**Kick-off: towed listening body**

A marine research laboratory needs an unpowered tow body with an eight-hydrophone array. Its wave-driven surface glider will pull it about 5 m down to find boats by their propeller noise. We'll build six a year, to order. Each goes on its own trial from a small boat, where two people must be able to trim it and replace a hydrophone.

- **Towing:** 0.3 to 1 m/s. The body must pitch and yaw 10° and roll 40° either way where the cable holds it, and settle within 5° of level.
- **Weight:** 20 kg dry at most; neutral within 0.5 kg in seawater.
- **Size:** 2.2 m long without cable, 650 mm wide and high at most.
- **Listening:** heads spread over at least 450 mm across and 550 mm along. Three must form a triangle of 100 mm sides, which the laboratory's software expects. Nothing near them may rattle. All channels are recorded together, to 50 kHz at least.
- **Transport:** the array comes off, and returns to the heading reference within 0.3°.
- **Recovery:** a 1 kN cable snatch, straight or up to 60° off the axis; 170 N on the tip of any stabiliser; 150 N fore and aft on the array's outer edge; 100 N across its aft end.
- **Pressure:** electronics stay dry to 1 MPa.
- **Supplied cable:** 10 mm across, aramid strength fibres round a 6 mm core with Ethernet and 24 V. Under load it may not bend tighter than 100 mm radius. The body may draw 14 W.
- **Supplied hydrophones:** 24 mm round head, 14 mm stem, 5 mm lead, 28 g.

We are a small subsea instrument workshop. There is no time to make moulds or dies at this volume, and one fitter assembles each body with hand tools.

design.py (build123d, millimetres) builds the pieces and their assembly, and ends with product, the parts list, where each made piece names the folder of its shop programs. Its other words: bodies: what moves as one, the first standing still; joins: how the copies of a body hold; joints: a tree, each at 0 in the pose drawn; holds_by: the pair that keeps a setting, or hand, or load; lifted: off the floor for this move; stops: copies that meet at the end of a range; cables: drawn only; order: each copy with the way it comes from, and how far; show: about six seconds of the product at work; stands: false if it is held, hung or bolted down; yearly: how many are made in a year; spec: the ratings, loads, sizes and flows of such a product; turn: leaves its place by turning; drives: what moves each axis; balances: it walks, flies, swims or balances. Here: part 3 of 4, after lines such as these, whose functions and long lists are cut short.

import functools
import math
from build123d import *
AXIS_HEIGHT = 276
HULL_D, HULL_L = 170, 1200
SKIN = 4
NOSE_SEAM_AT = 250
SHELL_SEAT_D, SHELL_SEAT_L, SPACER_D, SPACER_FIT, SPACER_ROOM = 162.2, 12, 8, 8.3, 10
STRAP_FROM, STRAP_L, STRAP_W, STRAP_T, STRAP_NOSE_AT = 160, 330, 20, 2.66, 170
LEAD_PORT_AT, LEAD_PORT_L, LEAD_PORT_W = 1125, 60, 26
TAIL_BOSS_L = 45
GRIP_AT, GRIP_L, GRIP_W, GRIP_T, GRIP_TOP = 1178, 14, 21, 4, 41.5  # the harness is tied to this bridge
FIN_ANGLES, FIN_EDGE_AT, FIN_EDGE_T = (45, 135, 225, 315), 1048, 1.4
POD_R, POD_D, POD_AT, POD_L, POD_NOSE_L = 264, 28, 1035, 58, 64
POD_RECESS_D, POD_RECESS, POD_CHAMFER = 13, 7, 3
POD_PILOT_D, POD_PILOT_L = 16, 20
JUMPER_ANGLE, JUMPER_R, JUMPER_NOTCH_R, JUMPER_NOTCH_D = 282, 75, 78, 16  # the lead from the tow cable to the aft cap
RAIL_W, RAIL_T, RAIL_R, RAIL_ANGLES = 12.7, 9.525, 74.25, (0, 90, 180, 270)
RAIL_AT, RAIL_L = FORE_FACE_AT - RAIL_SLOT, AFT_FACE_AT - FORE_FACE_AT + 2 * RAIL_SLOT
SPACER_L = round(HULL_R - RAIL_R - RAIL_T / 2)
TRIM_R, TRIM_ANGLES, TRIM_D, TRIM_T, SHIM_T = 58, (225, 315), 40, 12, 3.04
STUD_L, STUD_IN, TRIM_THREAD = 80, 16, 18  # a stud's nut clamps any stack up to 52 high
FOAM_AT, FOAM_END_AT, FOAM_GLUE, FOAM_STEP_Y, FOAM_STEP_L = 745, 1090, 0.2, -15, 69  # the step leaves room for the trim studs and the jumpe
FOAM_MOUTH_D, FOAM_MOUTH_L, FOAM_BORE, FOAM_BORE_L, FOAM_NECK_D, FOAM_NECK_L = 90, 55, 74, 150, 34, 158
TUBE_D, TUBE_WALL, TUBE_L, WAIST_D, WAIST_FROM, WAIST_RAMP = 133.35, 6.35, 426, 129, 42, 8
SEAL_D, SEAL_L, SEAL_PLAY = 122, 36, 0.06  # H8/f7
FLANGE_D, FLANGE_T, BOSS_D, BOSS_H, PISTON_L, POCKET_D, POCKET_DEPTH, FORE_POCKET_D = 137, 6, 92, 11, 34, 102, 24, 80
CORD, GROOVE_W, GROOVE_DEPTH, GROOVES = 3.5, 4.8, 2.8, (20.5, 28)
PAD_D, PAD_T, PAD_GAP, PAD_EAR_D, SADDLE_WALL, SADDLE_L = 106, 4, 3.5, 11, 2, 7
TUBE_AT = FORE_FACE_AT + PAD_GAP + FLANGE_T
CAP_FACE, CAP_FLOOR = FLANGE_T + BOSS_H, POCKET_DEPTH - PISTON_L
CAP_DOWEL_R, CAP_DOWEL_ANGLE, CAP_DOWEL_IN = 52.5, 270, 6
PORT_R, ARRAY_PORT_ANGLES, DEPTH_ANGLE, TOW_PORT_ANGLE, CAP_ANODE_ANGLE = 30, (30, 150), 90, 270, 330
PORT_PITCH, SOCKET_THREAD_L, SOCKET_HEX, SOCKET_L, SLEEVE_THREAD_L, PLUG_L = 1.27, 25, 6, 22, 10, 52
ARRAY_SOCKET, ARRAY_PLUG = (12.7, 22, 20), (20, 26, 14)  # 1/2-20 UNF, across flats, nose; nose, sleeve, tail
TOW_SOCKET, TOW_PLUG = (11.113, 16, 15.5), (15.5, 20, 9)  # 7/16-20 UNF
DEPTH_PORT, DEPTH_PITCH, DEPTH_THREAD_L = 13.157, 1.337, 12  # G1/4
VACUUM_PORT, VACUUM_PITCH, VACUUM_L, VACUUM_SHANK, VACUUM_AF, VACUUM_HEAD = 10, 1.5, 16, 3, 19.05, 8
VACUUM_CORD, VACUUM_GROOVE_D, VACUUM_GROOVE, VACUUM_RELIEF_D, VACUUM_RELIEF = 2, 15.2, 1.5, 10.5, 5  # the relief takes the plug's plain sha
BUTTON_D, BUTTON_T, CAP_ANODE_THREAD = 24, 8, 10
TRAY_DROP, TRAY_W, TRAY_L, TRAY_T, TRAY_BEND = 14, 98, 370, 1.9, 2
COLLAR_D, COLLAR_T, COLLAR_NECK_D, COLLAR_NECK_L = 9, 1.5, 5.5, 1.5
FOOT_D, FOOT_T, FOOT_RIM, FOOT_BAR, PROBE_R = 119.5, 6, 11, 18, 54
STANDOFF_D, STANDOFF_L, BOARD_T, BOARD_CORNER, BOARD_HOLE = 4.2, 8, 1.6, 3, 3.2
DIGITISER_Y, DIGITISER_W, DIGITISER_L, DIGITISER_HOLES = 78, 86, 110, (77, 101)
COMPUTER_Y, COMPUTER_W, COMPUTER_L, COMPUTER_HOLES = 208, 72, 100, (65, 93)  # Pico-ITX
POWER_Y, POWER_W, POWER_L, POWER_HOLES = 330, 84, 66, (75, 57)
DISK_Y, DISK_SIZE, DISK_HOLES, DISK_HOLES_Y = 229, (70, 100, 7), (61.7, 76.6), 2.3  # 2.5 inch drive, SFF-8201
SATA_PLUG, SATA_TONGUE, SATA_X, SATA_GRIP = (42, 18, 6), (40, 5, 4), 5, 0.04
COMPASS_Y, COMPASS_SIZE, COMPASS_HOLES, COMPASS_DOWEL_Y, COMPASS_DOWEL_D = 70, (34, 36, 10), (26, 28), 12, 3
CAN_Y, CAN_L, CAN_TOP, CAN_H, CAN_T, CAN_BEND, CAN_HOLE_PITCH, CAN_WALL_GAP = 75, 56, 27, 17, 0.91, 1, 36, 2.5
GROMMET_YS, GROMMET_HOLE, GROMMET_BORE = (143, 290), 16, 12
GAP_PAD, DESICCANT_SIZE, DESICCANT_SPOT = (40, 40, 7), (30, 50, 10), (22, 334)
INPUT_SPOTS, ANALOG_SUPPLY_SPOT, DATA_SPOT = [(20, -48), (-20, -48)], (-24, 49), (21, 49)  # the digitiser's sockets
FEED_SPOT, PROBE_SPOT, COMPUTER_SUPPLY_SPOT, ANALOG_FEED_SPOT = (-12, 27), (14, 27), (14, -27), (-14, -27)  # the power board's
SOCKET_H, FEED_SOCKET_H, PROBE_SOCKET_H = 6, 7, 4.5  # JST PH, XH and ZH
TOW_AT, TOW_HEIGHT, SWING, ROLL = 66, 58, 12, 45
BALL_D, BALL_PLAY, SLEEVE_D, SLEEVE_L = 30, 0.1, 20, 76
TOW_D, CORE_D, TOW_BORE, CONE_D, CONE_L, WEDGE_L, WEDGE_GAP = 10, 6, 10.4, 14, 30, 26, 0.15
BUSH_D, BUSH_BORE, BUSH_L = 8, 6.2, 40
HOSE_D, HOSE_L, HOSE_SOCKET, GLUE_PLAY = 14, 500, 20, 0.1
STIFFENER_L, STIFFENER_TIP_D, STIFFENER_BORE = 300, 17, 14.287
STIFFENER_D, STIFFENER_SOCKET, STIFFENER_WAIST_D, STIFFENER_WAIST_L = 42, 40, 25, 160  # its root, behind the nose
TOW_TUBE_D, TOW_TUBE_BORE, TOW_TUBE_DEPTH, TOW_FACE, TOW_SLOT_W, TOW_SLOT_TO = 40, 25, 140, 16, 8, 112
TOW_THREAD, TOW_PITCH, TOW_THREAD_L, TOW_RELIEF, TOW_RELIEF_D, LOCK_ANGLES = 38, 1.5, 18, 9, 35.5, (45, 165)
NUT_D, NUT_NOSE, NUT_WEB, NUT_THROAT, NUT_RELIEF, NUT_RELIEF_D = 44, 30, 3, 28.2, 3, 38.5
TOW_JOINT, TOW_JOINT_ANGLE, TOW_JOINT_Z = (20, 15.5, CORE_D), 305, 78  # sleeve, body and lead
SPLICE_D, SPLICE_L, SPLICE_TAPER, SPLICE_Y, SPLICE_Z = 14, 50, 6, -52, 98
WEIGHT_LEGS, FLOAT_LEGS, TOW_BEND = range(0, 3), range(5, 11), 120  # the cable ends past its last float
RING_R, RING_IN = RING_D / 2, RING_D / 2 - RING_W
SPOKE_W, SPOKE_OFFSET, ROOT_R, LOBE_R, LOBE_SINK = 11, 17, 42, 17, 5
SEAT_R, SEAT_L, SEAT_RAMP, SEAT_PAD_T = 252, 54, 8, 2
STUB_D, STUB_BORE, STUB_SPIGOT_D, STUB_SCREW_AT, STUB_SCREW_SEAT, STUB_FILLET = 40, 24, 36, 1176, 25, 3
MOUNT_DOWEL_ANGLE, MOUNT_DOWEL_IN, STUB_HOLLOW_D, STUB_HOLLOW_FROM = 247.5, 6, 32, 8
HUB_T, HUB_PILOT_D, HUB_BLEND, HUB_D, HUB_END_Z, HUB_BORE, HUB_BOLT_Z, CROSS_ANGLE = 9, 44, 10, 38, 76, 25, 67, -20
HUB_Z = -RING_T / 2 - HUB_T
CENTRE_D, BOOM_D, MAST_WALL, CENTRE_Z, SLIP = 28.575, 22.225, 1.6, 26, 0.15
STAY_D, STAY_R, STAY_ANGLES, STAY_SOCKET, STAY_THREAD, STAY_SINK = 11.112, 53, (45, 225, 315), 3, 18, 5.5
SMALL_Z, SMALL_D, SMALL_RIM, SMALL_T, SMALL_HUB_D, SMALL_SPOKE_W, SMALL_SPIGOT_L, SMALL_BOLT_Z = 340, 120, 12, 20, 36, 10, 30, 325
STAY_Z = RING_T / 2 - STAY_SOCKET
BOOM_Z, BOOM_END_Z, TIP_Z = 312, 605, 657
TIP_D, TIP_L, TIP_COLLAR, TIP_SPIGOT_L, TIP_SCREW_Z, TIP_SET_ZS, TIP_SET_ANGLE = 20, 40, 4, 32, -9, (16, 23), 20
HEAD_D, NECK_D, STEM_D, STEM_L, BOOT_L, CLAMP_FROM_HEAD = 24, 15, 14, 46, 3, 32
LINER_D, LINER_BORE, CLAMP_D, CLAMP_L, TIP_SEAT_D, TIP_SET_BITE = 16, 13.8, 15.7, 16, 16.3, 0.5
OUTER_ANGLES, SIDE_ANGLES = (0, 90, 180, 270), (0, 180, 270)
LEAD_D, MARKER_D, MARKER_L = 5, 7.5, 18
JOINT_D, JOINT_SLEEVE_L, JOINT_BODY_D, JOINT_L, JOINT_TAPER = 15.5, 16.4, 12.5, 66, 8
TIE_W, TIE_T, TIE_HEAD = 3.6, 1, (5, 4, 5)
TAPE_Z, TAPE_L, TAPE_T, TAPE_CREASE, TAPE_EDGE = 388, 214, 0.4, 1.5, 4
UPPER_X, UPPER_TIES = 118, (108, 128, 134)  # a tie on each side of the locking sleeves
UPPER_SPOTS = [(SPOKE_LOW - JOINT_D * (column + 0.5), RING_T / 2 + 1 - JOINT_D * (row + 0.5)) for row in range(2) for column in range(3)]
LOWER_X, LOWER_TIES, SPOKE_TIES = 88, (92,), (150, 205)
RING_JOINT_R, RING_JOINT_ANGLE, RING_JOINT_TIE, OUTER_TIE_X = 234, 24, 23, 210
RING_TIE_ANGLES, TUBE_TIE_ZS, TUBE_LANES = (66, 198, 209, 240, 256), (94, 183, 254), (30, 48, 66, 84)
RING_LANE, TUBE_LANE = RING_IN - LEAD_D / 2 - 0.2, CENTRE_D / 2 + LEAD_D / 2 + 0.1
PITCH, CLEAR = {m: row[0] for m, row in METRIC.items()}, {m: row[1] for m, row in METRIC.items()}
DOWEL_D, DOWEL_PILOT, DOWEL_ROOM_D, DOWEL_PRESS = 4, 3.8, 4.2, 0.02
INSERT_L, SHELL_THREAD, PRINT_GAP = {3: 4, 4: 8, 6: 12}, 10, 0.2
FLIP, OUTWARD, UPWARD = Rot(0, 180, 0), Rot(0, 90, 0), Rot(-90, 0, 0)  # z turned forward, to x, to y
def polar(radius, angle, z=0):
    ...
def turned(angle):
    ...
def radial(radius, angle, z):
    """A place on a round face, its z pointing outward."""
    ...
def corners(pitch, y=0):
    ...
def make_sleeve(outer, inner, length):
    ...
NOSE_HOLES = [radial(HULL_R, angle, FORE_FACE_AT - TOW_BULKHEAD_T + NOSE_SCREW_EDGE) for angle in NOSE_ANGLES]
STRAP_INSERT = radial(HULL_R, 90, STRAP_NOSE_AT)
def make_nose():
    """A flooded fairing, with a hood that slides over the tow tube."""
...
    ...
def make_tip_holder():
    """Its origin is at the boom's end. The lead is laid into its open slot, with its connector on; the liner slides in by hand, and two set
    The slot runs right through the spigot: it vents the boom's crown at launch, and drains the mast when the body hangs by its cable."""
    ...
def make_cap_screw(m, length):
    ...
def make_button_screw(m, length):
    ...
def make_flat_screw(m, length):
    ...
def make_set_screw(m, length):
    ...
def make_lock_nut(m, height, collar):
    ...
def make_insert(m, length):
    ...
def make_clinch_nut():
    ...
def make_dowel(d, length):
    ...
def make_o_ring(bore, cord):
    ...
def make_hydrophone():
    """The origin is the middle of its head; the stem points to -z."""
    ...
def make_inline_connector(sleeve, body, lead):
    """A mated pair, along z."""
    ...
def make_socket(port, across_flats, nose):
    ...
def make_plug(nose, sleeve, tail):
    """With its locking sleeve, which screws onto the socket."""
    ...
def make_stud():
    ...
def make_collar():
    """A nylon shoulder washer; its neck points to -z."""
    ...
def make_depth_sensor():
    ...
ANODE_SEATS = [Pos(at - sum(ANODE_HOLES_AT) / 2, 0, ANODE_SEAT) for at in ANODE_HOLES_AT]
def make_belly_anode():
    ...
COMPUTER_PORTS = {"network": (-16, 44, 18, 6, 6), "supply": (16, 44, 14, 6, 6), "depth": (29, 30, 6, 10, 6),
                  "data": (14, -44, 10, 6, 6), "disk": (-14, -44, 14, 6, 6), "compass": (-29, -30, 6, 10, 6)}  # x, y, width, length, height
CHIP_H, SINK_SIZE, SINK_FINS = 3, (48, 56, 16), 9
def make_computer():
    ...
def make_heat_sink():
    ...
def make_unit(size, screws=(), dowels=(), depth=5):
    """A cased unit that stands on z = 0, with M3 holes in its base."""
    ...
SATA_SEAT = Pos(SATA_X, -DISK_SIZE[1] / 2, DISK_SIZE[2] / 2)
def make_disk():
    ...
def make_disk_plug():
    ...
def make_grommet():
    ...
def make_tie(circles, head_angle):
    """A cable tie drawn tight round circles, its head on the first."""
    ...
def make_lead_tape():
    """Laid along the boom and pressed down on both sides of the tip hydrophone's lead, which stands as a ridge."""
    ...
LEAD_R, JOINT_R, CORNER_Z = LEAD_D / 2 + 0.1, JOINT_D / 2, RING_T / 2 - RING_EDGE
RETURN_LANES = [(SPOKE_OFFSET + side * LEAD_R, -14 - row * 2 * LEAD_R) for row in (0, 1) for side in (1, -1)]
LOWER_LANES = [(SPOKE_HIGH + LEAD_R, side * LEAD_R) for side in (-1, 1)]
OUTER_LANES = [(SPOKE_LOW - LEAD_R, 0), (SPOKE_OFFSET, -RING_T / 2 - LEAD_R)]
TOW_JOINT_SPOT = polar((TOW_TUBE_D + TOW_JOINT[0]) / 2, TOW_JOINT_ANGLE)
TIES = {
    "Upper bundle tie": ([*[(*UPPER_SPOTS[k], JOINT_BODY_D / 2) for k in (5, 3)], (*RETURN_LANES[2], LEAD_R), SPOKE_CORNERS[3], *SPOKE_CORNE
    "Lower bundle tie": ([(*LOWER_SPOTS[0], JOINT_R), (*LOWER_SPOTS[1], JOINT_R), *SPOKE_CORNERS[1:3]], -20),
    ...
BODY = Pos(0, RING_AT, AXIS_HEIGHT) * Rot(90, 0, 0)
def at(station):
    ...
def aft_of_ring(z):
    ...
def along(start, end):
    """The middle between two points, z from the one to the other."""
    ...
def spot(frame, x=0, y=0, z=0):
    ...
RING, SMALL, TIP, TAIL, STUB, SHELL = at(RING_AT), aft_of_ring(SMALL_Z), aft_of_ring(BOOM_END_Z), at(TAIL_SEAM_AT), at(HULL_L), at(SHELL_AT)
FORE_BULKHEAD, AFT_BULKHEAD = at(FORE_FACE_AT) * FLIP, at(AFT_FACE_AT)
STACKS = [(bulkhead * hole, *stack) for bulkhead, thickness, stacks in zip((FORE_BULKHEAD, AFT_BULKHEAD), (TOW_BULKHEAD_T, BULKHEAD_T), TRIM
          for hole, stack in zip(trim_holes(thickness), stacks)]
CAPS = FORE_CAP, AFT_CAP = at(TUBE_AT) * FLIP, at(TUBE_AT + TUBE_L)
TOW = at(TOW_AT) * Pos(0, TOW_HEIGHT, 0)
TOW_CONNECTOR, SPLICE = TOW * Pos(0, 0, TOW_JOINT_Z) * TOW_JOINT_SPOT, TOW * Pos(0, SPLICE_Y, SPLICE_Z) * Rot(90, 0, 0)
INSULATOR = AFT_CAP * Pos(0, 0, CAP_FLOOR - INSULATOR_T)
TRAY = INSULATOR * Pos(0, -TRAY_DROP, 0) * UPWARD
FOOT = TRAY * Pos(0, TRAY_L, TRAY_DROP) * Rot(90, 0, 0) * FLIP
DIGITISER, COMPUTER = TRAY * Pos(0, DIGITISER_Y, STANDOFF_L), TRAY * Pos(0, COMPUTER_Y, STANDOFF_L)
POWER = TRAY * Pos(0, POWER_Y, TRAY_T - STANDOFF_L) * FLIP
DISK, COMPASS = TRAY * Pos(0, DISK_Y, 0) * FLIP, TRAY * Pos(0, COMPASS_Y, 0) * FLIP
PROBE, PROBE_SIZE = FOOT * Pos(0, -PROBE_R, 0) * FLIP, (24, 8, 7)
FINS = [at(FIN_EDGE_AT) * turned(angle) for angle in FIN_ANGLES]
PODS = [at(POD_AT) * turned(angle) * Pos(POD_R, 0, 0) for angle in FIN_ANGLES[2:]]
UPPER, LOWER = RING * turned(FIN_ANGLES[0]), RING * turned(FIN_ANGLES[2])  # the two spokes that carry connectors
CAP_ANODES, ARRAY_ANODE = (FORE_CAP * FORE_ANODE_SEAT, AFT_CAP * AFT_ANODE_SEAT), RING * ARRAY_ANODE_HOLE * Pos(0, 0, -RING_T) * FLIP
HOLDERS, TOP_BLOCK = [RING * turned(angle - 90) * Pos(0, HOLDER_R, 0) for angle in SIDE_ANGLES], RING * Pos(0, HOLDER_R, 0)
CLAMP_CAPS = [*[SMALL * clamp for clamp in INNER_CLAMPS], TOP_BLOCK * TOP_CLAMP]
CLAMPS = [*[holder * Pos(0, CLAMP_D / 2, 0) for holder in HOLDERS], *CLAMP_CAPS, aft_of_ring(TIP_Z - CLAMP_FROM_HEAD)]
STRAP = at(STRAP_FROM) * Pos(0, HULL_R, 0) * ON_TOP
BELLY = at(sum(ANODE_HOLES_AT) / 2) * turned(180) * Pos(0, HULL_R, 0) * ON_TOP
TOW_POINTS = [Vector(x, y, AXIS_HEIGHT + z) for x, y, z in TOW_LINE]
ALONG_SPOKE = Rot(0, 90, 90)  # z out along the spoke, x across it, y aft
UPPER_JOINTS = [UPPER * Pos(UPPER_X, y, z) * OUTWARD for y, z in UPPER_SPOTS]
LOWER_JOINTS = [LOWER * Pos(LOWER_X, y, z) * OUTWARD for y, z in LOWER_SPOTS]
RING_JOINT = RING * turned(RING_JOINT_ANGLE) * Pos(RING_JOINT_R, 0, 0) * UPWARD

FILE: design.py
SOCKETS = [AFT_CAP * port for port in [*ARRAY_PORTS, TOW_PORT]]

# The way in of each of these is down its own z.
PLACES = {
    "Nose screw": [BODY * hole for hole in NOSE_HOLES],
    "Tail screw": [TAIL * hole for hole in TAIL_HOLES],
    "Spacer": [SHELL * hole * Pos(0, 0, -SPACER_L) for hole in SHELL_FIXED_HOLES + SHELL_FREE_HOLES],
    "Strap nose screw": [STRAP * Pos(STRAP_HOLES[0], 0, STRAP_T)],
    "Strap screw": [STRAP * Pos(x, 0, STRAP_T) for x in STRAP_HOLES[1:]],
    "Strap insert": [BODY * STRAP_INSERT],
    "Anode screw": [BELLY * seat for seat in ANODE_SEATS],
    "Rail screw": [*[FORE_BULKHEAD * seat for seat in TOW_RAIL_SEATS], *[AFT_BULKHEAD * seat for seat in RAIL_SEATS]],
    "Tow screw": [TOW * hole for hole in TOW_HOLES],
    "Roll stop screw": [TOW * STOP_SEAT],
    "Lock screw": [TOW * hole * Pos(0, 0, 4 - (NUT_D - TOW_RELIEF_D) / 2) for hole in NUT_LOCKS],
    "Trim stud": [seat * Pos(0, 0, STUD_L - STUD_IN) for seat, _, _ in STACKS],
    "Trim weight": [seat * Pos(0, 0, k * TRIM_T) for seat, weights, _ in STACKS for k in range(weights)],
    "Trim shim": [seat * Pos(0, 0, weights * TRIM_T + k * SHIM_T) for seat, weights, shims in STACKS for k in range(shims)],
    "Trim nut": [seat * Pos(0, 0, weights * TRIM_T + shims * SHIM_T) for seat, weights, shims in STACKS],
    "Cap screw": [at(TUBE_AT) * hole for hole in TUBE_HOLES],
    "Cap dowel": [cap * CAP_DOWEL * Pos(0, 0, -CAP_DOWEL_IN) for cap in CAPS],
    "Saddle pad": [cap * Pos(0, 0, FLANGE_T) for cap in CAPS],
    "Saddle liner": [cap * Pos(0, 0, FLANGE_T + PAD_T) for cap in CAPS],
    "Array socket": SOCKETS[:-1],
    "Array plug": [socket * Pos(0, 0, SOCKET_L) for socket in SOCKETS[:-1]],
    "Cap anode screw": [seat * Pos(0, 0, BUTTON_T) for seat in CAP_ANODES],
    "Array anode bolt": [RING * ARRAY_ANODE_HOLE],
    "Array anode nut": [ARRAY_ANODE * Pos(0, 0, BUTTON_T)],
    "Tray collar": [TRAY * hole for hole in EAR_HOLES],
    "Tray screw": [TRAY * hole * Pos(0, 0, COLLAR_T) for hole in EAR_HOLES],
    "Standoff": [*[TRAY * Pos(x, y, 0) for x, y in TOP_STANDOFFS], *[TRAY * Pos(x, y, TRAY_T) * FLIP for x, y in UNDER_STANDOFFS]],
    "Clinch nut": [TRAY * hole * Pos(0, 0, -TRAY_T) * FLIP for hole in WALL_HOLES + LIP_HOLES],
    "Board screw": [board * Pos(x, y, BOARD_T) for board, pitch in ((DIGITISER, DIGITISER_HOLES), (COMPUTER, COMPUTER_HOLES), (POWER, POWER_HOLES)) for x, y in corners(pitch)],

    "Unit screw": [TRAY * Pos(x, y, TRAY_T) for x, y in DISK_SCREWS + COMPASS_SCREWS],
    "Can screw": [TRAY * hole * Pos(0, 0, CAN_T) for hole in WALL_HOLES],
    "Foot screw": [FOOT * Pos(x, y, FOOT_T) for x, y in FOOT_HOLES],
    "Fin screw": [fin * hole for fin in FINS for hole in FIN_HOLES],
    "Tang insert": [TAIL * place for place in TANG_INSERTS],
    "Lug screw": [fin * LUG_HOLE for fin in FINS],
    "Lug insert": [TAIL * place for place in LUG_INSERTS],
    "Pod insert": [pod * Pos(0, 0, -POD_PILOT_L) for pod in PODS],
    "Pod": PODS,
    "Pod screw": [pod * Pos(0, 0, POD_L - POD_RECESS) for pod in PODS],
    "Pod cross screw": [pod * POD_PIN for pod in PODS],
    "Stub screw": [at(STUB_SCREW_AT) * radial(STUB_SCREW_SEAT, angle, 0) for angle in FIN_ANGLES],
    "Mount screw": [RING * RING_FACE * hole for hole in MOUNT_HOLES],
    "Ring screw": [RING * RING_FACE * hole for hole in RING_HOLES],
    "Stay screw": [*[RING * seat for seat in STAY_SEATS], *[SMALL * seat for seat in SMALL_SEATS]],
    "Hub bolt": [RING * radial(HUB_D / 2, CROSS_ANGLE, HUB_BOLT_Z)],
    "Boom bolt": [RING * CROSS_HOLE],
    "Cross nut": [RING * radial(HUB_D / 2, CROSS_ANGLE + 180, HUB_BOLT_Z), RING * turned(180) * CROSS_HOLE],
    "Tip screw": [TIP * TIP_SCREW],
    "Tip set screw": [TIP * hole * Pos(0, 0, 3 - (TIP_D - LINER_D) / 2 - TIP_SET_BITE) for hole in TIP_SETS],
    "Holder pad": [RING * turned(angle - 90) * Pos(0, SEAT_R, 0) * UPWARD for angle in OUTER_ANGLES],
    "Holder screw": [holder * seat for holder in [*HOLDERS, TOP_BLOCK] for seat in HOLDER_SEATS],
    "Clamp insert": [cap * place for cap in CLAMP_CAPS for place in CLAMP_INSERTS],
    "Clamp screw": [cap * seat for cap in CLAMP_CAPS for seat in CLAMP_SEATS],
}
TIE_PLACES = {
    "Upper bundle tie": [UPPER * Pos(x, 0, 0) * ALONG_SPOKE for x in UPPER_TIES],
    "Lower bundle tie": [LOWER * Pos(x, 0, 0) * ALONG_SPOKE for x in LOWER_TIES],
    "Spoke tie": [LOWER * Pos(x, 0, 0) * ALONG_SPOKE for x in SPOKE_TIES],
    "Ring tie": [RING * turned(angle) * Rot(90, 0, 0) for angle in RING_TIE_ANGLES],
    "Outer spoke tie": [UPPER * Pos(OUTER_TIE_X, 0, 0) * ALONG_SPOKE],
    "Connector tie": [RING * turned(RING_JOINT_ANGLE) * Pos(0, side * RING_JOINT_TIE, 0) * Rot(90, 0, 0) for side in (-1, 1)],
    "Tow tie": [TOW * Pos(0, 0, TOW_JOINT_Z)],
    "Harness tie": [at(GRIP_AT)],
    "Tube tie": [aft_of_ring(z) for z in TUBE_TIE_ZS],
}

# ---------------------------------------------------------------- the ways of the cables, from corner to corner
def cable(d, way, finish="black rubber", ease=8):
    """Each corner is rounded as widely as its legs allow, over no more than ease diameters."""
    legs = [b - a for a, b in zip(way, way[1:])]
    turns = [0, *(math.tan(math.radians(a.get_angle(b)) / 2) + 1e-9 for a, b in zip(legs, legs[1:])), 0]
    points = [(way[0], legs[0])]
    for k in range(1, len(legs)):
        reach = min(ease * d, *(legs[j].length * turns[k] / (turns[j] + turns[j + 1]) for j in (k - 1, k)))
        points += [(way[k] - legs[k - 1].normalized() * reach, legs[k - 1]), (way[k] + legs[k].normalized() * reach, legs[k])]
    points.append((way[-1], legs[-1]))
    points = [one for one, following in zip(points, points[1:]) if (following[0] - one[0]).length > 1] + points[-1:]
    return {"d": d, "finish": finish, "through": [["body", list(point), list(heading.normalized())] for point, heading in points]}


def spots(frame, *points):
    return [spot(frame, *point) for point in points]


def on_axis(frame, *zs):
    return [spot(frame, z=z) for z in zs]


def on_ring(*angles):
    return [spot(RING * polar(RING_LANE, angle)) for angle in angles]


def from_stem(clamp, straight):
    end = CLAMP_FROM_HEAD - STEM_L - BOOT_L
    return on_axis(clamp, end, end - straight)


def into(joint, side, straight=18):
    """The last leg into one end of an in-line connector; side 1 is the outer end."""
    return on_axis(joint, side * (JOINT_L / 2 + straight), side * JOINT_L / 2)


def marked(marker, before, after):
    return on_axis(marker, -MARKER_L / 2 - before, -MARKER_L / 2, MARKER_L / 2, MARKER_L / 2 + after)


def down_tube(lane, start):
    angle = TUBE_LANES[lane]
    return [spot(RING * polar(radius, angle, z)) for radius, z in ((TUBE_LANE, start), (TUBE_LANE, TUBE_TIE_ZS[0] + TIE_W), (TUBE_LANE, HUB_END_Z + 10), (HUB_D / 2 + 6, HUB_END_Z - 8))]


STARBOARD, PORT_SIDE, BOTTOM, *INNER, TOP, TIP_CLAMP = CLAMPS
MARKERS = TOP_MARKER, BOTTOM_MARKER, STARBOARD_MARKER, PORT_MARKER = [
    along(*spots(RING, (30, 224, 10), (50, 224, 8))), along(*spots(RING, (-4, -226, -16), (-20, -232, -8))),
    STARBOARD * Pos(0, 0, -54) * FLIP, RING * turned(204) * Pos(RING_IN - MARKER_D / 2 - 0.3, 0, 0) * UPWARD]
BOOM_LANE = BOOM_D / 2 + LEAD_R
HYDROPHONE_LEADS = [
    [*from_stem(TOP, 24), *marked(TOP_MARKER, 10, 16), *on_ring(69, 63), *spots(UPPER, (232, 46, OUTER_LANES[1][1]), (229, *OUTER_LANES[1]), (OUTER_TIE_X - 10, *OUTER_LANES[1])),
     *into(UPPER_JOINTS[3], 1)],
    [from_stem(STARBOARD, 0)[0], *on_axis(STARBOARD_MARKER, MARKER_L / 2, MARKER_L / 2 + 17), spot(RING, 232, 14, -80), spot(RING, 236, 22, -8), *into(RING_JOINT, -1, 14)],
    [*into(RING_JOINT, 1, 6)[::-1], *spots(UPPER, (229, -28, 0), *[(x, *OUTER_LANES[0]) for x in (229, OUTER_TIE_X + 3, OUTER_TIE_X - 14)]), *into(UPPER_JOINTS[0], 1)],
    [*from_stem(BOTTOM, 20), spot(RING, 14, -226, -42), *marked(BOTTOM_MARKER, 8, 12), *on_ring(259, 252, 245, 238), *spots(LOWER, (232, 32, 2), (220, *LOWER_LANES[1]), (SPOKE_TIES[0] - 6, *LOWER_LANES[1])), *into(LOWER_JOINTS[1], 1, 6)],
    [*from_stem(PORT_SIDE, 20), spot(RING, -228, -14, -40), spot(RING, -235, -36, -2), *on_ring(195, 199), *on_axis(PORT_MARKER, -MARKER_L / 2, MARKER_L / 2), *on_ring(211),
     *spots(LOWER, (231, -32, -2), (230, -4, -14), (229, 29, -15), (210, *LOWER_LANES[0]), (SPOKE_TIES[0] - 6, *LOWER_LANES[0])), *into(LOWER_JOINTS[0], 1, 6)],
    [*from_stem(INNER[0], 20), *down_tube(0, 280), spot(UPPER, 44, -32, 30), *into(UPPER_JOINTS[2], -1, 26)],
    [*from_stem(TIP_CLAMP, 7), *spots(RING, (0, BOOM_LANE, BOOM_END_Z - 19), (0, BOOM_LANE, TAPE_Z), (0, BOOM_LANE, TAPE_Z - 8), (19, 21, SMALL_Z + SMALL_T), (19, 21, SMALL_Z - 12)),
     *down_tube(1, 296), *spots(UPPER, (42, -28, 26), (53, -29, -10)), *into(UPPER_JOINTS[4], -1, 13)],
    [*from_stem(INNER[1], 18), *down_tube(2, 278), *spots(UPPER, (32, -12, 46), (46, -28, 14)), *into(UPPER_JOINTS[5], -1, 22)],
    [*from_stem(INNER[2], 16), spot(RING * polar(28, 200, 300)), spot(RING * polar(23, 140, 284)), *down_tube(3, 268), *spots(UPPER, (32, 0, 50), (50, -20, 28)), *into(UPPER_JOINTS[1], -1, 15)],
]

# From the in-line connectors the harness goes through the tail's port and the foam to the aft cap, four leads moulded into each plug.
HARNESS_STARTS = [
    *[[*into(UPPER_JOINTS[k], 1)[::-1], *spots(UPPER, (UPPER_X + JOINT_L / 2 + 18, *lane), (84, *lane), (60, lane[0], lane[1] - 40))] for k, lane in zip((1, 2, 4, 5), RETURN_LANES)],
    *[[*into(UPPER_JOINTS[k], -1, 16)[::-1], spot(UPPER, 72, UPPER_SPOTS[k][0], -62)] for k in (0, 3)],
    [*into(LOWER_JOINTS[0], -1, 12)[::-1], *spots(LOWER, (28, 33, 15), (-12, 32, 17)), *spots(RING, (62, 16, 14), (60, 24, -50))],
    [*into(LOWER_JOINTS[1], -1, 12)[::-1], *spots(LOWER, (28, 27, 19), (-12, 27, 19)), *spots(RING, (57, 12, 18), (54, 22, -50))],
]
HARNESS_LANES = [(-3, 1, 1, 2), (-3, -1, 1, 3), (-1, 1, 1, 0), (-1, -1, 1, 1), (1, 1, 0, 3), (1, -1, 0, 2), (3, 1, 0, 1), (3, -1, 0, 0)]  # column, row, plug, place in it
COIL_R, COIL_AT, COIL_PITCH, COIL_SPREAD = 35, 818, 78, 24  # a spare turn, so that the tail comes back far enough to reach the plugs


def spare_turn(angle):
    return [spot(BODY * polar(COIL_R, angle + 60 * k, COIL_AT + COIL_PITCH * k / 6)) for k in range(6, -1, -1)]


HARNESS = [[*start, *spots(BODY, *[(column * LEAD_R, y + row * LEAD_R, station) for y, station in
                                   ((GRIP_TOP + 2 * LEAD_R, HULL_L + 14), (GRIP_TOP + 2 * LEAD_R, HULL_L - TAIL_BOSS_L - 8), (0, LEAD_PORT_AT - LEAD_PORT_L / 2 - 3), (0, FOAM_END_AT - FOAM_NECK_L))]),
            *spare_turn(ARRAY_PORT_ANGLES[plug] + COIL_SPREAD * place), *on_axis(SOCKETS[plug] * polar(LEAD_R * math.sqrt(2), 90 * place), SOCKET_L + PLUG_L + 12, SOCKET_L + PLUG_L)]
           for start, (column, row, plug, place) in zip(HARNESS_STARTS, HARNESS_LANES)]

# Inside the housing
OVER, UNDER = 33, -25  # the heights at which wires run, from the tray


def plugged(board, x, y, *size, height=SOCKET_H):
    """The last leg into a socket that stands on a board."""
    top = spot(board, x, y, BOARD_T + (size[2] if size else height))
    return [Vector(top.X, top.Y, spot(TRAY, z=UNDER if board is POWER else OVER).Z), top]


def through_tray(x, y, under=UNDER):
    return spots(TRAY, (x, y, under), (x, y, OVER))


def from_cap(seat, start, straight, x=0):
    return on_axis(seat * Pos(x, 0, 0), -start, -start - straight)


PIGTAILS = [[*from_cap(socket, SOCKET_THREAD_L, 10), spot(DIGITISER, x, y, OVER - STANDOFF_L), plugged(DIGITISER, x, y)[1]] for socket, (x, y) in zip(SOCKETS, INPUT_SPOTS)]
FEED = [*from_cap(SOCKETS[-1], SOCKET_THREAD_L, 20, 2.5), *spots(TRAY, (-FEED_SPOT[0], 70, -30), (-FEED_SPOT[0], POWER_Y + FEED_SPOT[1], -30)), plugged(POWER, *FEED_SPOT, height=FEED_SOCKET_H)[1]]
NETWORK = [*from_cap(SOCKETS[-1], SOCKET_THREAD_L, 20, -2), *spots(TRAY, (-12, 60, -19), (-12, GROMMET_YS[1] - 50, -19), (-2.5, GROMMET_YS[1], -19), (-2.5, GROMMET_YS[1], OVER)),
           *plugged(COMPUTER, *COMPUTER_PORTS["network"])]
DEPTH_WIRES = [*from_cap(AFT_CAP * DEPTH_SEAT, DEPTH_THREAD_L, 60), *spots(TRAY, (COMPUTER_PORTS["depth"][0], GROMMET_YS[0], 40)), *plugged(COMPUTER, *COMPUTER_PORTS["depth"])]
COMPUTER_SUPPLY = [*plugged(POWER, *COMPUTER_SUPPLY_SPOT)[::-1], *through_tray(3, GROMMET_YS[1]), *plugged(COMPUTER, *COMPUTER_PORTS["supply"])]
ANALOG_SUPPLY = [*plugged(POWER, *ANALOG_FEED_SPOT)[::-1], *through_tray(3, GROMMET_YS[0] + 2), *plugged(DIGITISER, *ANALOG_SUPPLY_SPOT)]
DATA = [*plugged(DIGITISER, *DATA_SPOT)[::-1], *plugged(COMPUTER, *COMPUTER_PORTS["data"])]
DISK_DATA, DISK_SUPPLY = ([spot(DISK, -x, -DISK_SIZE[1] / 2 - SATA_PLUG[1], DISK_SIZE[2] / 2), *through_tray(x, GROMMET_YS[0] - 3, -DISK_SIZE[2] / 2),
                           *plugged(COMPUTER, COMPUTER_PORTS["disk"][0] + x, *COMPUTER_PORTS["disk"][1:])] for x in (-1.6, 1.6))
COMPASS_WIRES = [*spots(COMPASS, *[(3, COMPASS_SIZE[1] / 2 + y, COMPASS_SIZE[2] / 2) for y in (0, 20)]), *through_tray(-3, GROMMET_YS[0] + 2, -20), *plugged(COMPUTER, *COMPUTER_PORTS["compass"])]
PROBE_WIRES = [*spots(PROBE, *[(-8, PROBE_SIZE[1] / 2 + y, PROBE_SIZE[2] / 2) for y in (0, 6)]), spot(POWER, *PROBE_SPOT, 13), plugged(POWER, *PROBE_SPOT, height=PROBE_SOCKET_H)[1]]

# The core loops from the tow tube's slot through the splice to the tow connector. From there the jumper runs between housing and shell to the aft cap.
LOOP_Y, LOOP_Z, JUMPER_BEND_AT = SPLICE_Y - SPLICE_L, -60, 808
TOW_CORE = cable(CORE_D, [*spots(TOW, (0, 0, BALL_D + 4), (0, 0, SPLICE_Z)), *on_axis(SPLICE, -SPLICE_L / 2, SPLICE_L / 2), spot(TOW, 0, LOOP_Y, SPLICE_Z),
                          spot(TOW_CONNECTOR, 0, LOOP_Y - TOW_JOINT_SPOT.position.Y, LOOP_Z), *on_axis(TOW_CONNECTOR, LOOP_Z, -JOINT_L / 2)])
JUMPER = [*into(TOW_CONNECTOR, 1, 20)[::-1], *[spot(BODY * polar(JUMPER_R, JUMPER_ANGLE, station)) for station in (TOW_AT + TOW_JOINT_Z + JOINT_L / 2 + 20, JUMPER_BEND_AT)],
          spot(BODY * polar(PORT_R, TOW_PORT_ANGLE, JUMPER_BEND_AT)), spot(SOCKETS[-1], z=SOCKET_L + PLUG_L)]
TOW_CORE["through"][:0] = [["tow cable", list(point), [0, -1, 0]] for point in on_axis(TOW, CONE_MOUTH - CONE_L, CONE_MOUTH - CONE_L + BUSH_L)]
LANYARD = spots(RING, (-56, 56, 8), (-116, 96, 9), (-172, 136, 9), (-200, 147, 10), (-226, 149, 12), (-229, 172, 12))
PORT_SPOKE, KNOT_X, KNOT_R = RING * turned(FIN_ANGLES[1]) * Pos(0, SPOKE_OFFSET, 0), 219, 9
KNOT = spots(PORT_SPOKE, *[(KNOT_X - k / 2, y * KNOT_R, z * KNOT_R) for k, (y, z) in enumerate([(0, 1), (-1, 1), (-1, -1), (1, -1), (1, 1)])],
             (KNOT_X - 10, -1, KNOT_R), (190, -3, KNOT_R + 1), (128, -9, KNOT_R - 1))

if __name__ == "__main__":
    rail, upper_fin, lower_fin, pod, weight, shim = make_rail(), make_upper_fin(), make_lower_fin(), make_pod(), make_trim_weight(), make_trim_shim()
    stay, holder, holder_pad, clamp_cap, liner = make_stay_rod(), make_holder(), make_holder_pad(), make_clamp_cap(), make_liner()
    saddle_pad, saddle_liner, cable_float, cable_weight = make_saddle_pad(), make_saddle_liner(), make_cable_float(), make_cable_weight()
    hydrophone, joint, socket, plug = make_hydrophone(), make_inline_connector(JOINT_D, JOINT_BODY_D, LEAD_D), make_socket(*ARRAY_SOCKET), make_plug(*ARRAY_PLUG)
    cap_ring, marker = make_o_ring(SEAL_D - 2 * GROOVE_DEPTH, CORD), make_sleeve(MARKER_D, LEAD_D + 0.2, MARKER_L)  # the ring is stretched 2% onto its groove
    cap_screw, button, flat, set_screw, lock_nut, insert, dowel = map(functools.cache, (make_cap_screw, make_button_screw, make_flat_screw, make_set_screw, make_lock_nut, make_insert, make_dowel))
    standoff, clinch_nut, stud = make_sleeve(STANDOFF_D, 3, STANDOFF_L), make_clinch_nut(), make_stud()
    zinc_button, spacer, collar, grommet = make_sleeve(BUTTON_D, CLEAR[5], BUTTON_T), make_sleeve(SPACER_D, CLEAR[4], SPACER_L), make_collar(), make_grommet()
    ties = {name: make_tie(*tie) for name, tie in TIES.items()}
    assembly = Compound(children=[
        Pos(0, 0, AXIS_HEIGHT) * make_tow_cable(),  # Tow cable-1
        TOW * make_tow_ball(),  # Tow ball-1
        TOW * Pos(0, 0, CONE_MOUTH - CONE_L) * make_cable_wedge(),  # Cable wedge-1
        TOW * Pos(0, 0, CONE_MOUTH - CONE_L) * make_core_bush(),  # Core bush-1
        TOW * Pos(0, 0, HOSE_SOCKET - SLEEVE_L - HOSE_L) * make_stiffener_hose(),  # Stiffener hose-1
        TOW * Pos(0, 0, STIFFENER_SOCKET - SLEEVE_L) * FLIP * make_bend_stiffener(),  # Bend stiffener-1
        *[along(*TOW_POINTS[k:k + 2]) * cable_weight for k in WEIGHT_LEGS],  # Cable weight
        *[along(*TOW_POINTS[k:k + 2]) * cable_float for k in FLOAT_LEGS],  # Cable float
        TOW * make_tow_tube(),  # Tow tube-1
        TOW * make_ball_nut(),  # Ball nut-1
        TOW * FLIP * make_mouth_buffer(),  # Mouth buffer-1
        TOW * FLIP * make_ball_seat(),  # Ball seat-1
        TOW * make_ball_cup(),  # Ball cup-1
        SPLICE * make_bead(SPLICE_D, SPLICE_L, SPLICE_TAPER, CORE_D + 0.2),  # Core splice-1
        TOW_CONNECTOR * make_inline_connector(*TOW_JOINT),  # Tow connector-1
        BODY * make_nose(),  # Nose-1
        SHELL * make_mid_shell(),  # Mid shell-1
        TAIL * make_tail_cone(),  # Tail cone-1
        at(FOAM_AT) * make_tail_foam(),  # Tail foam-1
        STRAP * make_back_strap(),  # Back strap-1
        BELLY * make_belly_anode(),  # Belly anode-1
        *[place * upper_fin for place in FINS[:2]],  # Upper fin
        *[place * lower_fin for place in FINS[2:]],  # Lower fin
        *[place * pod for place in PODS],  # Pod
        FORE_BULKHEAD * make_tow_bulkhead(),  # Tow bulkhead-1
        AFT_BULKHEAD * make_bulkhead(),  # Bulkhead-1
        *[at(RAIL_AT) * turned(angle) * Pos(RAIL_R, 0, 0) * rail for angle in RAIL_ANGLES],  # Rail
        *[place * weight for place in PLACES["Trim weight"]],  # Trim weight
        *[place * shim for place in PLACES["Trim shim"]],  # Trim shim
        *[place * spacer for place in PLACES["Spacer"]],  # Spacer
        at(TUBE_AT) * make_pressure_tube(),  # Pressure tube-1
        FORE_CAP * make_fore_cap(),  # Fore cap-1
        AFT_CAP * make_aft_cap(),  # Aft cap-1
        *[cap * Pos(0, 0, -z) * cap_ring for cap in CAPS for z in GROOVES],  # Cap O-ring
        *[place * saddle_pad for place in PLACES["Saddle pad"]],  # Saddle pad
        *[place * saddle_liner for place in PLACES["Saddle liner"]],  # Saddle liner
        *[place * socket for place in PLACES["Array socket"]],  # Array socket
        *[place * plug for place in PLACES["Array plug"]],  # Array plug
        SOCKETS[-1] * make_socket(*TOW_SOCKET),  # Tow socket-1
        SOCKETS[-1] * Pos(0, 0, SOCKET_L) * make_plug(*TOW_PLUG),  # Tow plug-1
        AFT_CAP * DEPTH_SEAT * make_depth_sensor(),  # Depth sensor-1
        AFT_CAP * VACUUM_SEAT * make_vacuum_plug(),  # Vacuum plug-1
        AFT_CAP * VACUUM_SEAT * Pos(0, 0, -VACUUM_GROOVE / 2) * make_o_ring(VACUUM_PORT, VACUUM_CORD),  # Plug O-ring-1
        *[seat * zinc_button for seat in CAP_ANODES],  # Cap anode
        ARRAY_ANODE * zinc_button,  # Array anode-1
        INSULATOR * make_tray_insulator(),  # Tray insulator-1
        *[place * collar for place in PLACES["Tray collar"]],  # Tray collar
        TRAY * make_tray(),  # Tray-1
        FOOT * make_tray_foot(),  # Tray foot-1
        DIGITISER * make_digitiser(),  # Digitiser-1
        TRAY * Pos(0, CAN_Y, CAN_TOP) * FLIP * make_screening_can(),  # Screening can-1
        POWER * make_power_board(),  # Power board-1
        COMPUTER * make_computer(),  # Computer-1
        COMPUTER * Pos(0, -4, BOARD_T + CHIP_H) * make_heat_sink(),  # Heat sink-1
        TRAY * Pos(0, COMPUTER_Y, TRAY_T) * make_unit(GAP_PAD),  # Gap pad-1
        DISK * make_disk(),  # Disk-1
        DISK * SATA_SEAT * make_disk_plug(),  # Disk plug-1

        COMPASS * make_unit(COMPASS_SIZE, corners(COMPASS_HOLES)[1:3], [(0, COMPASS_DOWEL_Y)]),  # Compass-1
        TRAY * Pos(*COMPASS_DOWEL, TRAY_T - 6) * dowel(COMPASS_DOWEL_D, 6),  # Compass dowel-1
        PROBE * make_unit(PROBE_SIZE, [(0, 0)], depth=PROBE_SIZE[2]),  # Leak probe-1
        TRAY * Pos(*DESICCANT_SPOT, TRAY_T) * make_unit(DESICCANT_SIZE),  # Desiccant-1
        *[TRAY * Pos(0, y, 0) * grommet for y in GROMMET_YS],  # Grommet
        STUB * make_tail_stub(),  # Tail stub-1
        STUB * Pos(0, 0, STUB_FACE - MOUNT_DOWEL_IN) * MOUNT_DOWEL * dowel(DOWEL_D, 12),  # Mount dowel-1
        RING * RING_DOWEL * Pos(0, 0, -MOUNT_DOWEL_IN) * dowel(DOWEL_D, 12),  # Ring dowel-1
        aft_of_ring(HUB_Z) * make_hub(),  # Hub-1
        RING * make_large_ring(),  # Large ring-1
        aft_of_ring(CENTRE_Z) * make_centre_tube(),  # Centre tube-1
        *[RING * polar(STAY_R, angle, STAY_Z) * stay for angle in STAY_ANGLES],  # Stay rod
        SMALL * make_small_ring(),  # Small ring-1
        aft_of_ring(BOOM_Z) * make_boom(),  # Boom-1
        TIP * make_tip_holder(),  # Tip holder-1
        *[place * holder_pad for place in PLACES["Holder pad"]],  # Holder pad
        *[place * holder for place in HOLDERS],  # Holder
        TOP_BLOCK * make_top_block(),  # Top block-1
        *[place * clamp_cap for place in CLAMP_CAPS],  # Clamp cap
        *[place * Pos(0, 0, -CLAMP_L / 2) * liner for place in CLAMPS],  # Liner
        *[place * Pos(0, 0, CLAMP_FROM_HEAD) * hydrophone for place in CLAMPS],  # Hydrophone
        *[place * joint for place in [*UPPER_JOINTS, *LOWER_JOINTS, RING_JOINT]],  # In-line connector
        *[place * Pos(0, 0, -MARKER_L / 2) * marker for place in MARKERS],  # Marker sleeve
        aft_of_ring(TAPE_Z) * make_lead_tape(),  # Lead tape-1
        *[place * ties["Upper bundle tie"] for place in TIE_PLACES["Upper bundle tie"]],  # Upper bundle tie
        *[place * ties["Lower bundle tie"] for place in TIE_PLACES["Lower bundle tie"]],  # Lower bundle tie
        *[place * ties["Spoke tie"] for place in TIE_PLACES["Spoke tie"]],  # Spoke tie
        *[place * ties["Ring tie"] for place in TIE_PLACES["Ring tie"]],  # Ring tie
        *[place * ties["Connector tie"] for place in TIE_PLACES["Connector tie"]],  # Connector tie
        *[place * ties["Outer spoke tie"] for place in TIE_PLACES["Outer spoke tie"]],  # Outer spoke tie
        *[place * ties["Tow tie"] for place in TIE_PLACES["Tow tie"]],  # Tow tie
        *[place * ties["Harness tie"] for place in TIE_PLACES["Harness tie"]],  # Harness tie
        *[place * ties["Tube tie"] for place in TIE_PLACES["Tube tie"]],  # Tube tie
        *[place * flat(4, 12) for place in PLACES["Nose screw"]],  # Nose screw
        *[place * flat(4, 12) for place in PLACES["Tail screw"]],  # Tail screw
        *[place * flat(4, 12) for place in PLACES["Fin screw"]],  # Fin screw
        *[place * insert(4, INSERT_L[4]) for place in PLACES["Tang insert"]],  # Tang insert
        *[place * button(3, 6) for place in PLACES["Lug screw"]],  # Lug screw
        *[place * insert(3, INSERT_L[3]) for place in PLACES["Lug insert"]],  # Lug insert
        *[place * button(4, 8) for place in PLACES["Strap nose screw"]],  # Strap nose screw
        *[place * button(4, 16) for place in PLACES["Strap screw"]],  # Strap screw
        *[place * insert(4, SKIN) for place in PLACES["Strap insert"]],  # Strap insert
        *[place * cap_screw(4, 20) for place in PLACES["Anode screw"]],  # Anode screw
        *[place * insert(6, INSERT_L[6]) for place in PLACES["Pod insert"]],  # Pod insert
        *[place * cap_screw(6, 80) for place in PLACES["Pod screw"]],  # Pod screw
        *[place * button(3, 8) for place in PLACES["Pod cross screw"]],  # Pod cross screw
        *[place * cap_screw(5, 30) for place in PLACES["Rail screw"]],  # Rail screw
        *[place * cap_screw(6, 25) for place in PLACES["Tow screw"]],  # Tow screw
        *[place * cap_screw(3, 5) for place in PLACES["Roll stop screw"]],  # Roll stop screw
        *[place * set_screw(4, 4) for place in PLACES["Lock screw"]],  # Lock screw
        *[place * stud for place in PLACES["Trim stud"]],  # Trim stud
        *[place * lock_nut(8, 6.8, 2.4) for place in PLACES["Trim nut"]],  # Trim nut
        *[place * flat(4, 10) for place in PLACES["Cap screw"]],  # Cap screw
        *[place * dowel(DOWEL_D, 16) for place in PLACES["Cap dowel"]],  # Cap dowel
        *[place * cap_screw(5, 16) for place in PLACES["Cap anode screw"]],  # Cap anode screw
        *[place * cap_screw(5, 30) for place in PLACES["Array anode bolt"]],  # Array anode bolt
        *[place * lock_nut(5, 4.7, 1.5) for place in PLACES["Array anode nut"]],  # Array anode nut
        *[place * cap_screw(4, 16) for place in PLACES["Tray screw"]],  # Tray screw
        *[place * standoff for place in PLACES["Standoff"]],  # Standoff
        *[place * clinch_nut for place in PLACES["Clinch nut"]],  # Clinch nut
        *[place * button(3, 6) for place in PLACES["Board screw"]],  # Board screw
        *[place * button(3, 5) for place in PLACES["Unit screw"]],  # Unit screw
        *[place * button(3, 6) for place in PLACES["Can screw"]],  # Can screw
        *[place * button(3, 12) for place in PLACES["Foot screw"]],  # Foot screw
        *[place * cap_screw(5, 12) for place in PLACES["Stub screw"]],  # Stub screw
        *[place * cap_screw(6, 30) for place in PLACES["Mount screw"]],  # Mount screw
        *[place * cap_screw(4, 20) for place in PLACES["Ring screw"]],  # Ring screw
        *[place * cap_screw(5, 20) for place in PLACES["Stay screw"]],  # Stay screw
        *[place * button(4, 45) for place in PLACES["Hub bolt"]],  # Hub bolt
        *[place * button(4, 35) for place in PLACES["Boom bolt"]],  # Boom bolt
        *[place * lock_nut(4, 3.2, 1.8) for place in PLACES["Cross nut"]],  # Cross nut
        *[place * button(3, 6) for place in PLACES["Tip screw"]],  # Tip screw
        *[place * set_screw(3, 3) for place in PLACES["Tip set screw"]],  # Tip set screw
        *[place * cap_screw(4, 25) for place in PLACES["Holder screw"]],  # Holder screw
        *[place * insert(4, INSERT_L[4]) for place in PLACES["Clamp insert"]],  # Clamp insert
        *[place * cap_screw(4, 12) for place in PLACES["Clamp screw"]],  # Clamp screw
    ])

AFT, FORE, ABOVE, BELOW = [0, -1, 0], [0, 1, 0], [0, 0, 1], [0, 0, -1]


def copies(name, *numbers):
    return [f"{name}-{k}" for k in numbers or range(1, len({**PLACES, **TIE_PLACES}[name]) + 1)]


def put(names, way=None, travel=60):
    return {"put": [names] if isinstance(names, str) else names, **({"from": list(way), "travel": travel} if way else {})}


def heading(frame, x=0, y=0, z=1):
    return list(spot(frame, x, y, z) - frame.position)


def fit(name, *numbers, travel=40):
    """A step for each copy, down its own z."""
    return [put(copy, heading(PLACES[name][int(copy.rpartition("-")[2]) - 1]), travel) for copy in copies(name, *numbers)]


def formed(names, how):
    return [{"put": [name], "in_place": how} for name in names]


def nose_ahead(steps):
    """Meanwhile the nose waits on the cable, clear of the tow point."""
    return [{**step, "aside": {copy: [0, NOSE_SEAM_AT, 0] for copy in ("Nose-1", "Strap insert-1")}} for step in steps]


def named(steps):
    return [name for step in steps for name in (named(step["steps"]) if "group" in step else step["put"]) if name[0] != "@"]


def made(folder, material, finish, **more):
    return {"folder": folder, "material": material, "finish": finish, **more}


def a4(name):
    """A standard fastener in A4 stainless steel. Every screw without a lock nut has medium thread-locker, of a kind that suits plastics; in aluminium it also keeps the sea out of the thread."""
    return {"bought": name, "material": STEEL, "finish": "stainless steel"}


def thread(male, d, pitch, start, end, x=0, y=0):
    return {"male": male, "d": d, "pitch": pitch, "from": [x, y, start], "to": [x, y, end]}


def wet_socket(name, grams, port, _, nose):
    return {"bought": name, "material": STEEL, "finish": "stainless steel", "grams": grams,
            "threads": [thread(True, port, PORT_PITCH, 0, -SOCKET_THREAD_L), thread(True, nose, 1.5, SOCKET_L, SOCKET_L + SLEEVE_THREAD_L)]}


def wet_plug(name, grams, nose):
    return {"bought": name, "material": NEOPRENE, "finish": "black rubber", "grams": grams, "threads": [thread(False, nose, 1.5, 0, SLEEVE_THREAD_L)]}


STEEL, ALLOY, SHEET, ACETAL, NEOPRENE = "stainless steel 316", "aluminium 6061-T6", "aluminium 5052-H32", "acetal (POM)", "rubber CR"
NYLON_TIE = {"bought": "cable tie 3.6 mm, weatherproof", "material": "PA6", "finish": "black plastic"}

# On the bench all that rides on the tow cable is threaded on from its end; then its fibres are potted in the ball, and the connector's lead is spliced to the core.
BEADS = [f"{name}-{k + 1}" for name, legs in (("Cable weight", WEIGHT_LEGS), ("Cable float", FLOAT_LEGS)) for k in range(len(legs))]
TERMINATION = [put("Tow cable-1"), *[{"put": [bead], "along": "Tow cable-1"} for bead in BEADS[::-1]], put("Stiffener hose-1", AFT, HOSE_L + 20), put("Bend stiffener-1", AFT, STIFFENER_L + 30),
               put("@nose", AFT, 100), *nose_ahead([put("@nut", AFT), put("Ball seat-1", AFT), put("@ball", AFT, 130), put("Cable wedge-1", AFT, 70), put("Core bush-1", AFT, 70)]),
               *formed(["Core splice-1"], "poured")]
ORDER = [
    {"group": "tube", "steps": [
        put("Fore cap-1"), *formed(copies("Cap O-ring", 1, 2), "opened"), *fit("Cap dowel", 1), put("Cap anode-1", FORE), *fit("Cap anode screw", 1),
        put("Pressure tube-1", AFT), *fit("Cap screw", *range(1, 7))]},
    {"group": "tray", "steps": [
        put("Tray-1"), *fit("Standoff"), *fit("Clinch nut", travel=10), put("Compass dowel-1", BELOW), *formed(copies("Grommet", 1, 2), "opened"),
        put(["Disk-1", "Compass-1"], BELOW), *fit("Unit screw"), {"put": ["Disk plug-1"], "path": [[0, -SATA_TONGUE[1] - 1, 0], [0, 0, -30]]},
        put("Tray foot-1", FORE), put("Leak probe-1", BELOW), *fit("Foot screw")]},
    {"group": "computer", "steps": [put("Computer-1"), put("Heat sink-1", ABOVE)]},
    {"group": "plug", "steps": [put("Vacuum plug-1"), put("Plug O-ring-1", FORE)]},
    {"group": "housing", "steps": [
        put("Aft cap-1"), *formed(copies("Cap O-ring", 3, 4), "opened"), *fit("Cap dowel", 2), *fit("Array socket"), put("Tow socket-1", AFT), put("Depth sensor-1", AFT),
        put("Cap anode-2", AFT), *fit("Cap anode screw", 2), put("Tray insulator-1", FORE), put("@tray", FORE), *fit("Tray collar", travel=15), *fit("Tray screw", travel=20),
        put(["Gap pad-1", "Desiccant-1", "Digitiser-1"], ABOVE), put("@computer", ABOVE), put("Power board-1", BELOW), *fit("Board screw"),
        put("Screening can-1", ABOVE), *fit("Can screw"), put("@tube", FORE, TUBE_L), *fit("Cap screw", *range(7, 13)), put("@plug", AFT), *fit("Saddle pad"), *fit("Saddle liner")]},
    *[{"group": f"lower fin {k}", "steps": [put(f"Lower fin-{k}"), *fit("Pod insert", k), *fit("Pod", k), *fit("Pod cross screw", k), *fit("Pod screw", k, travel=100)]} for k in (1, 2)],
    {"group": "tail", "steps": [
        put("Tail cone-1"), *fit("Tang insert"), *fit("Lug insert"), put("Tail foam-1", FORE, 400), put("Tail stub-1", AFT), *fit("Stub screw"), put("Mount dowel-1", AFT),
        *[put(name, heading(fin, 1, 0, 0), 90) for name, fin in zip([*copies("Upper fin", 1, 2), "@lower fin 1", "@lower fin 2"], FINS)], *fit("Fin screw"), *fit("Lug screw")]},
    {"group": "small ring", "steps": [put("Small ring-1"), *fit("Clamp insert", *range(1, 7))]},
    {"group": "top block", "steps": [put("Top block-1"), *fit("Clamp insert", 7, 8)]},
    *[{"group": f"hydrophone {k + 1}", "steps": [put(f"Hydrophone-{k + 1}"), put(f"Liner-{k + 1}", heading(clamp, z=-1))]} for k, clamp in enumerate(CLAMPS)],
    {"group": "array", "steps": [
        put("Large ring-1"), put("Ring dowel-1", FORE), put("Hub-1", FORE, 90), *fit("Ring screw"), *fit("Array anode bolt"), put("Array anode-1", FORE), *fit("Array anode nut"),
        put("Centre tube-1", AFT), *fit("Hub bolt", travel=50), *fit("Cross nut", 1), put(copies("Stay rod", 1, 2, 3), AFT), *fit("Stay screw", 1, 2, 3),
        put("@small ring", AFT), *fit("Stay screw", 4, 5, 6), put("Boom-1", AFT), *fit("Boom bolt"), *fit("Cross nut", 2), put("Tip holder-1", AFT), *fit("Tip screw"),
        *fit("Holder pad"), put("@top block", ABOVE), *fit("Holder screw", 7, 8),
        *[put(f"@hydrophone {k + 1}", heading(clamp) if clamp is TIP_CLAMP else heading(clamp, 0, 1, 0)) for k, clamp in enumerate(CLAMPS)],
        *[put(f"Holder-{k + 1}", heading(holder, 0, 1, 0)) for k, holder in enumerate(HOLDERS)], *fit("Holder screw", *range(1, 7)),
        *[put(f"Clamp cap-{k + 1}", heading(cap, 0, 1, 0)) for k, cap in enumerate(CLAMP_CAPS)], *fit("Clamp screw"), *fit("Tip set screw")]},
    {"group": "nose", "steps": [put("Nose-1"), *fit("Strap insert")]},
    {"group": "nut", "steps": [put("Ball nut-1"), put("Mouth buffer-1", FORE)]},
    {"group": "ball", "steps": [put("Tow ball-1"), *fit("Roll stop screw")]},
    {"group": "termination", "steps": TERMINATION},
    put("Tow bulkhead-1"), put(copies("Rail", 1, 2, 3, 4), AFT), *fit("Rail screw", 1, 2, 3, 4), put("Tow tube-1", FORE), *fit("Tow screw"),
    put("@housing", AFT, 520), put("Mid shell-1", AFT, 520), put("Bulkhead-1", AFT, 70), *fit("Rail screw", 5, 6, 7, 8), *fit("Spacer"),
    put("Belly anode-1", BELOW), *fit("Anode screw"), put("Back strap-1", ABOVE), *fit("Strap screw"), put("Tow plug-1", AFT), *fit("Array plug"),
    *fit("Trim stud"), *fit("Trim weight", travel=70), *fit("Trim shim", travel=70), *fit("Trim nut", travel=70), put("@tail", AFT, 120), *fit("Tail screw"), put("@array", AFT), *fit("Mount screw"),
    *[put(f"In-line connector-{k}", AFT if k in (1, 2, 3, 7, 8, 9) else FORE) for k in range(1, 10)], *formed(copies("Marker sleeve", 1, 2, 3, 4), "threaded"),
    # The cup goes over the connector and onto the tow tube. The ball goes in with its stop screw up, and only the nut is turned: 18 turns, round ball, seat and cup.
    put("Ball cup-1", FORE), put("@termination", FORE, 200), *nose_ahead([*fit("Lock screw"), put("Tow connector-1", heading(TOW * turned(TOW_JOINT_ANGLE), 1, 0, 0), 30)]),
    *formed([copy for name in TIES for copy in copies(name)], "tied"), put("Lead tape-1", ABOVE),
    *fit("Nose screw"), *fit("Strap nose screw"),
]
ON_CABLE = ["Tow cable-1", "Stiffener hose-1", "Bend stiffener-1", "Tow ball-1", "Cable wedge-1", "Core bush-1", "Roll stop screw-1", *BEADS]

product = {
    "name": "Tow body with an eight-hydrophone array",
    "yearly": 6,
    "pieces": {
        "Nose": made("nose", "PA12", "black plastic"),
        "Mid shell": made("mid_shell", "HDPE", "black plastic"),
        "Tail cone": made("tail_cone", "PA12", "black plastic"),
        "Upper fin": made("upper_fin", "PA12", "black plastic"),
        "Lower fin": made("lower_fin", "PA12", "black plastic"),
        "Pod": made("pod", STEEL, "stainless steel"),
        "Back strap": made("back_strap", SHEET, "aluminium"),
        "Tail foam": made("tail_foam", "foam", "#d9c46a plastic"),  # closed-cell PVC of 150 kg/m3 for 1 MPa, like the cable floats
        "Trim weight": made("trim_weight", STEEL, "stainless steel"),
        "Trim shim": made("trim_shim", STEEL, "stainless steel"),
        "Tow bulkhead": made("tow_bulkhead", ALLOY, "aluminium"),
        "Bulkhead": made("bulkhead", ALLOY, "aluminium"),
        "Rail": made("rail", ALLOY, "aluminium"),
        "Pressure tube": made("pressure_tube", ALLOY, "aluminium"),
        "Fore cap": made("fore_cap", ALLOY, "aluminium"),
        "Aft cap": made("aft_cap", ALLOY, "aluminium", threads=[thread(False, VACUUM_PORT, VACUUM_PITCH, CAP_FACE - VACUUM_RELIEF, CAP_FLOOR)]),
        "Saddle pad": made("saddle_pad", NEOPRENE, "black rubber"),
        "Saddle liner": made("saddle_liner", NEOPRENE, "black rubber"),
        "Vacuum plug": made("vacuum_plug", STEEL, "stainless steel", threads=[thread(True, VACUUM_PORT, VACUUM_PITCH, -VACUUM_SHANK, -VACUUM_L)]),
        "Tray": made("tray", SHEET, "aluminium"),
        "Tray insulator": made("tray_insulator", ACETAL, "white plastic"),
        "Tray foot": made("tray_foot", ACETAL, "white plastic"),
        "Screening can": made("screening_can", SHEET, "aluminium"),
        "Digitiser": made("digitiser", "FR4", "green plastic"),
        "Power board": made("power_board", "FR4", "green plastic"),
        "Tow tube": made("tow_tube", ALLOY, "aluminium", threads=[thread(True, TOW_THREAD, TOW_PITCH, TOW_FACE, TOW_FACE + TOW_THREAD_L)]),
        "Ball nut": made("ball_nut", ALLOY, "aluminium", threads=[thread(False, TOW_THREAD, TOW_PITCH, TOW_FACE + NUT_RELIEF, TOW_SHOULDER)]),
        "Mouth buffer": made("mouth_buffer", "TPU", "black rubber"),
        "Ball seat": made("ball_seat", ACETAL, "black plastic"),
        "Ball cup": made("ball_cup", ACETAL, "black plastic"),
        "Tow ball": made("tow_ball", STEEL, "stainless steel"),
        "Cable wedge": made("cable_wedge", STEEL, "stainless steel"),
        "Core bush": made("core_bush", NEOPRENE, "black rubber"),
        "Stiffener hose": made("stiffener_hose", NEOPRENE, "black rubber"),
        "Bend stiffener": made("bend_stiffener", "TPU", "black rubber"),
        "Cable float": made("cable_float", "foam", "dark grey plastic"),
        "Cable weight": made("cable_weight", STEEL, "stainless steel"),
        "Tail stub": made("tail_stub", ALLOY, "aluminium"),
        "Hub": made("hub", ALLOY, "white paint"),
        "Large ring": made("large_ring", ALLOY, "white paint"),
        "Centre tube": made("centre_tube", ALLOY, "white paint"),
        "Stay rod": made("stay_rod", ALLOY, "white paint"),
        "Small ring": made("small_ring", "PA12", "white plastic"),
        "Boom": made("boom", ALLOY, "white paint"),
        "Tip holder": made("tip_holder", ALLOY, "white paint"),
        "Holder": made("holder", "PA12", "white plastic"),
        "Top block": made("top_block", "PA12", "white plastic"),
        "Clamp cap": made("clamp_cap", "PA12", "white plastic"),
        "Holder pad": made("holder_pad", NEOPRENE, "black rubber"),
        "Liner": made("liner", NEOPRENE, "black rubber"),
        "Hydrophone": {"bought": "preamplified spherical hydrophone, 9 V 5 mA, -168 dB re 1 V/uPa, to 70 kHz", "finish": "black rubber", "grams": 28},
        "Tow cable": {"bought": "electromechanical tow cable 10 mm, aramid strength member 10 kN, Ethernet and 24 V 2 A", "material": "TPU", "finish": "light grey rubber", "grams": 230},
        "In-line connector": {"bought": "wet-mate micro in-line connector pair, 3 pins, 5 A, with locking sleeve", "finish": "black rubber", "grams": 18},
        "Array socket": wet_socket("wet-mate bulkhead socket, 12 pins, 5 A, 1/2-20 UNF with face O-ring", 75, *ARRAY_SOCKET),
        "Array plug": wet_plug("wet-mate plug with locking sleeve, 12 pins, 5 A", 36, ARRAY_PLUG[0]),
        "Tow socket": wet_socket("wet-mate Ethernet bulkhead socket, 8 pins, 5 A, 7/16-20 UNF with face O-ring", 50, *TOW_SOCKET),
        "Tow plug": wet_plug("wet-mate Ethernet plug with locking sleeve, 8 pins, 5 A", 22, TOW_PLUG[0]),
        "Tow connector": {"bought": "wet-mate Ethernet in-line connector pair, 8 pins, 5 A, with locking sleeve", "finish": "black rubber", "grams": 30},
        "Core splice": {"bought": "polyurethane resin splice kit for 6 mm submersible cable", "material": "TPU", "finish": "black rubber"},
        "Depth sensor": {"bought": "pressure sensor 10 bar, 3.3 V I2C, G1/4 with face seal", "material": STEEL, "finish": "stainless steel", "grams": 35,
                         "threads": [thread(True, DEPTH_PORT, DEPTH_PITCH, 0, -DEPTH_THREAD_L)]},
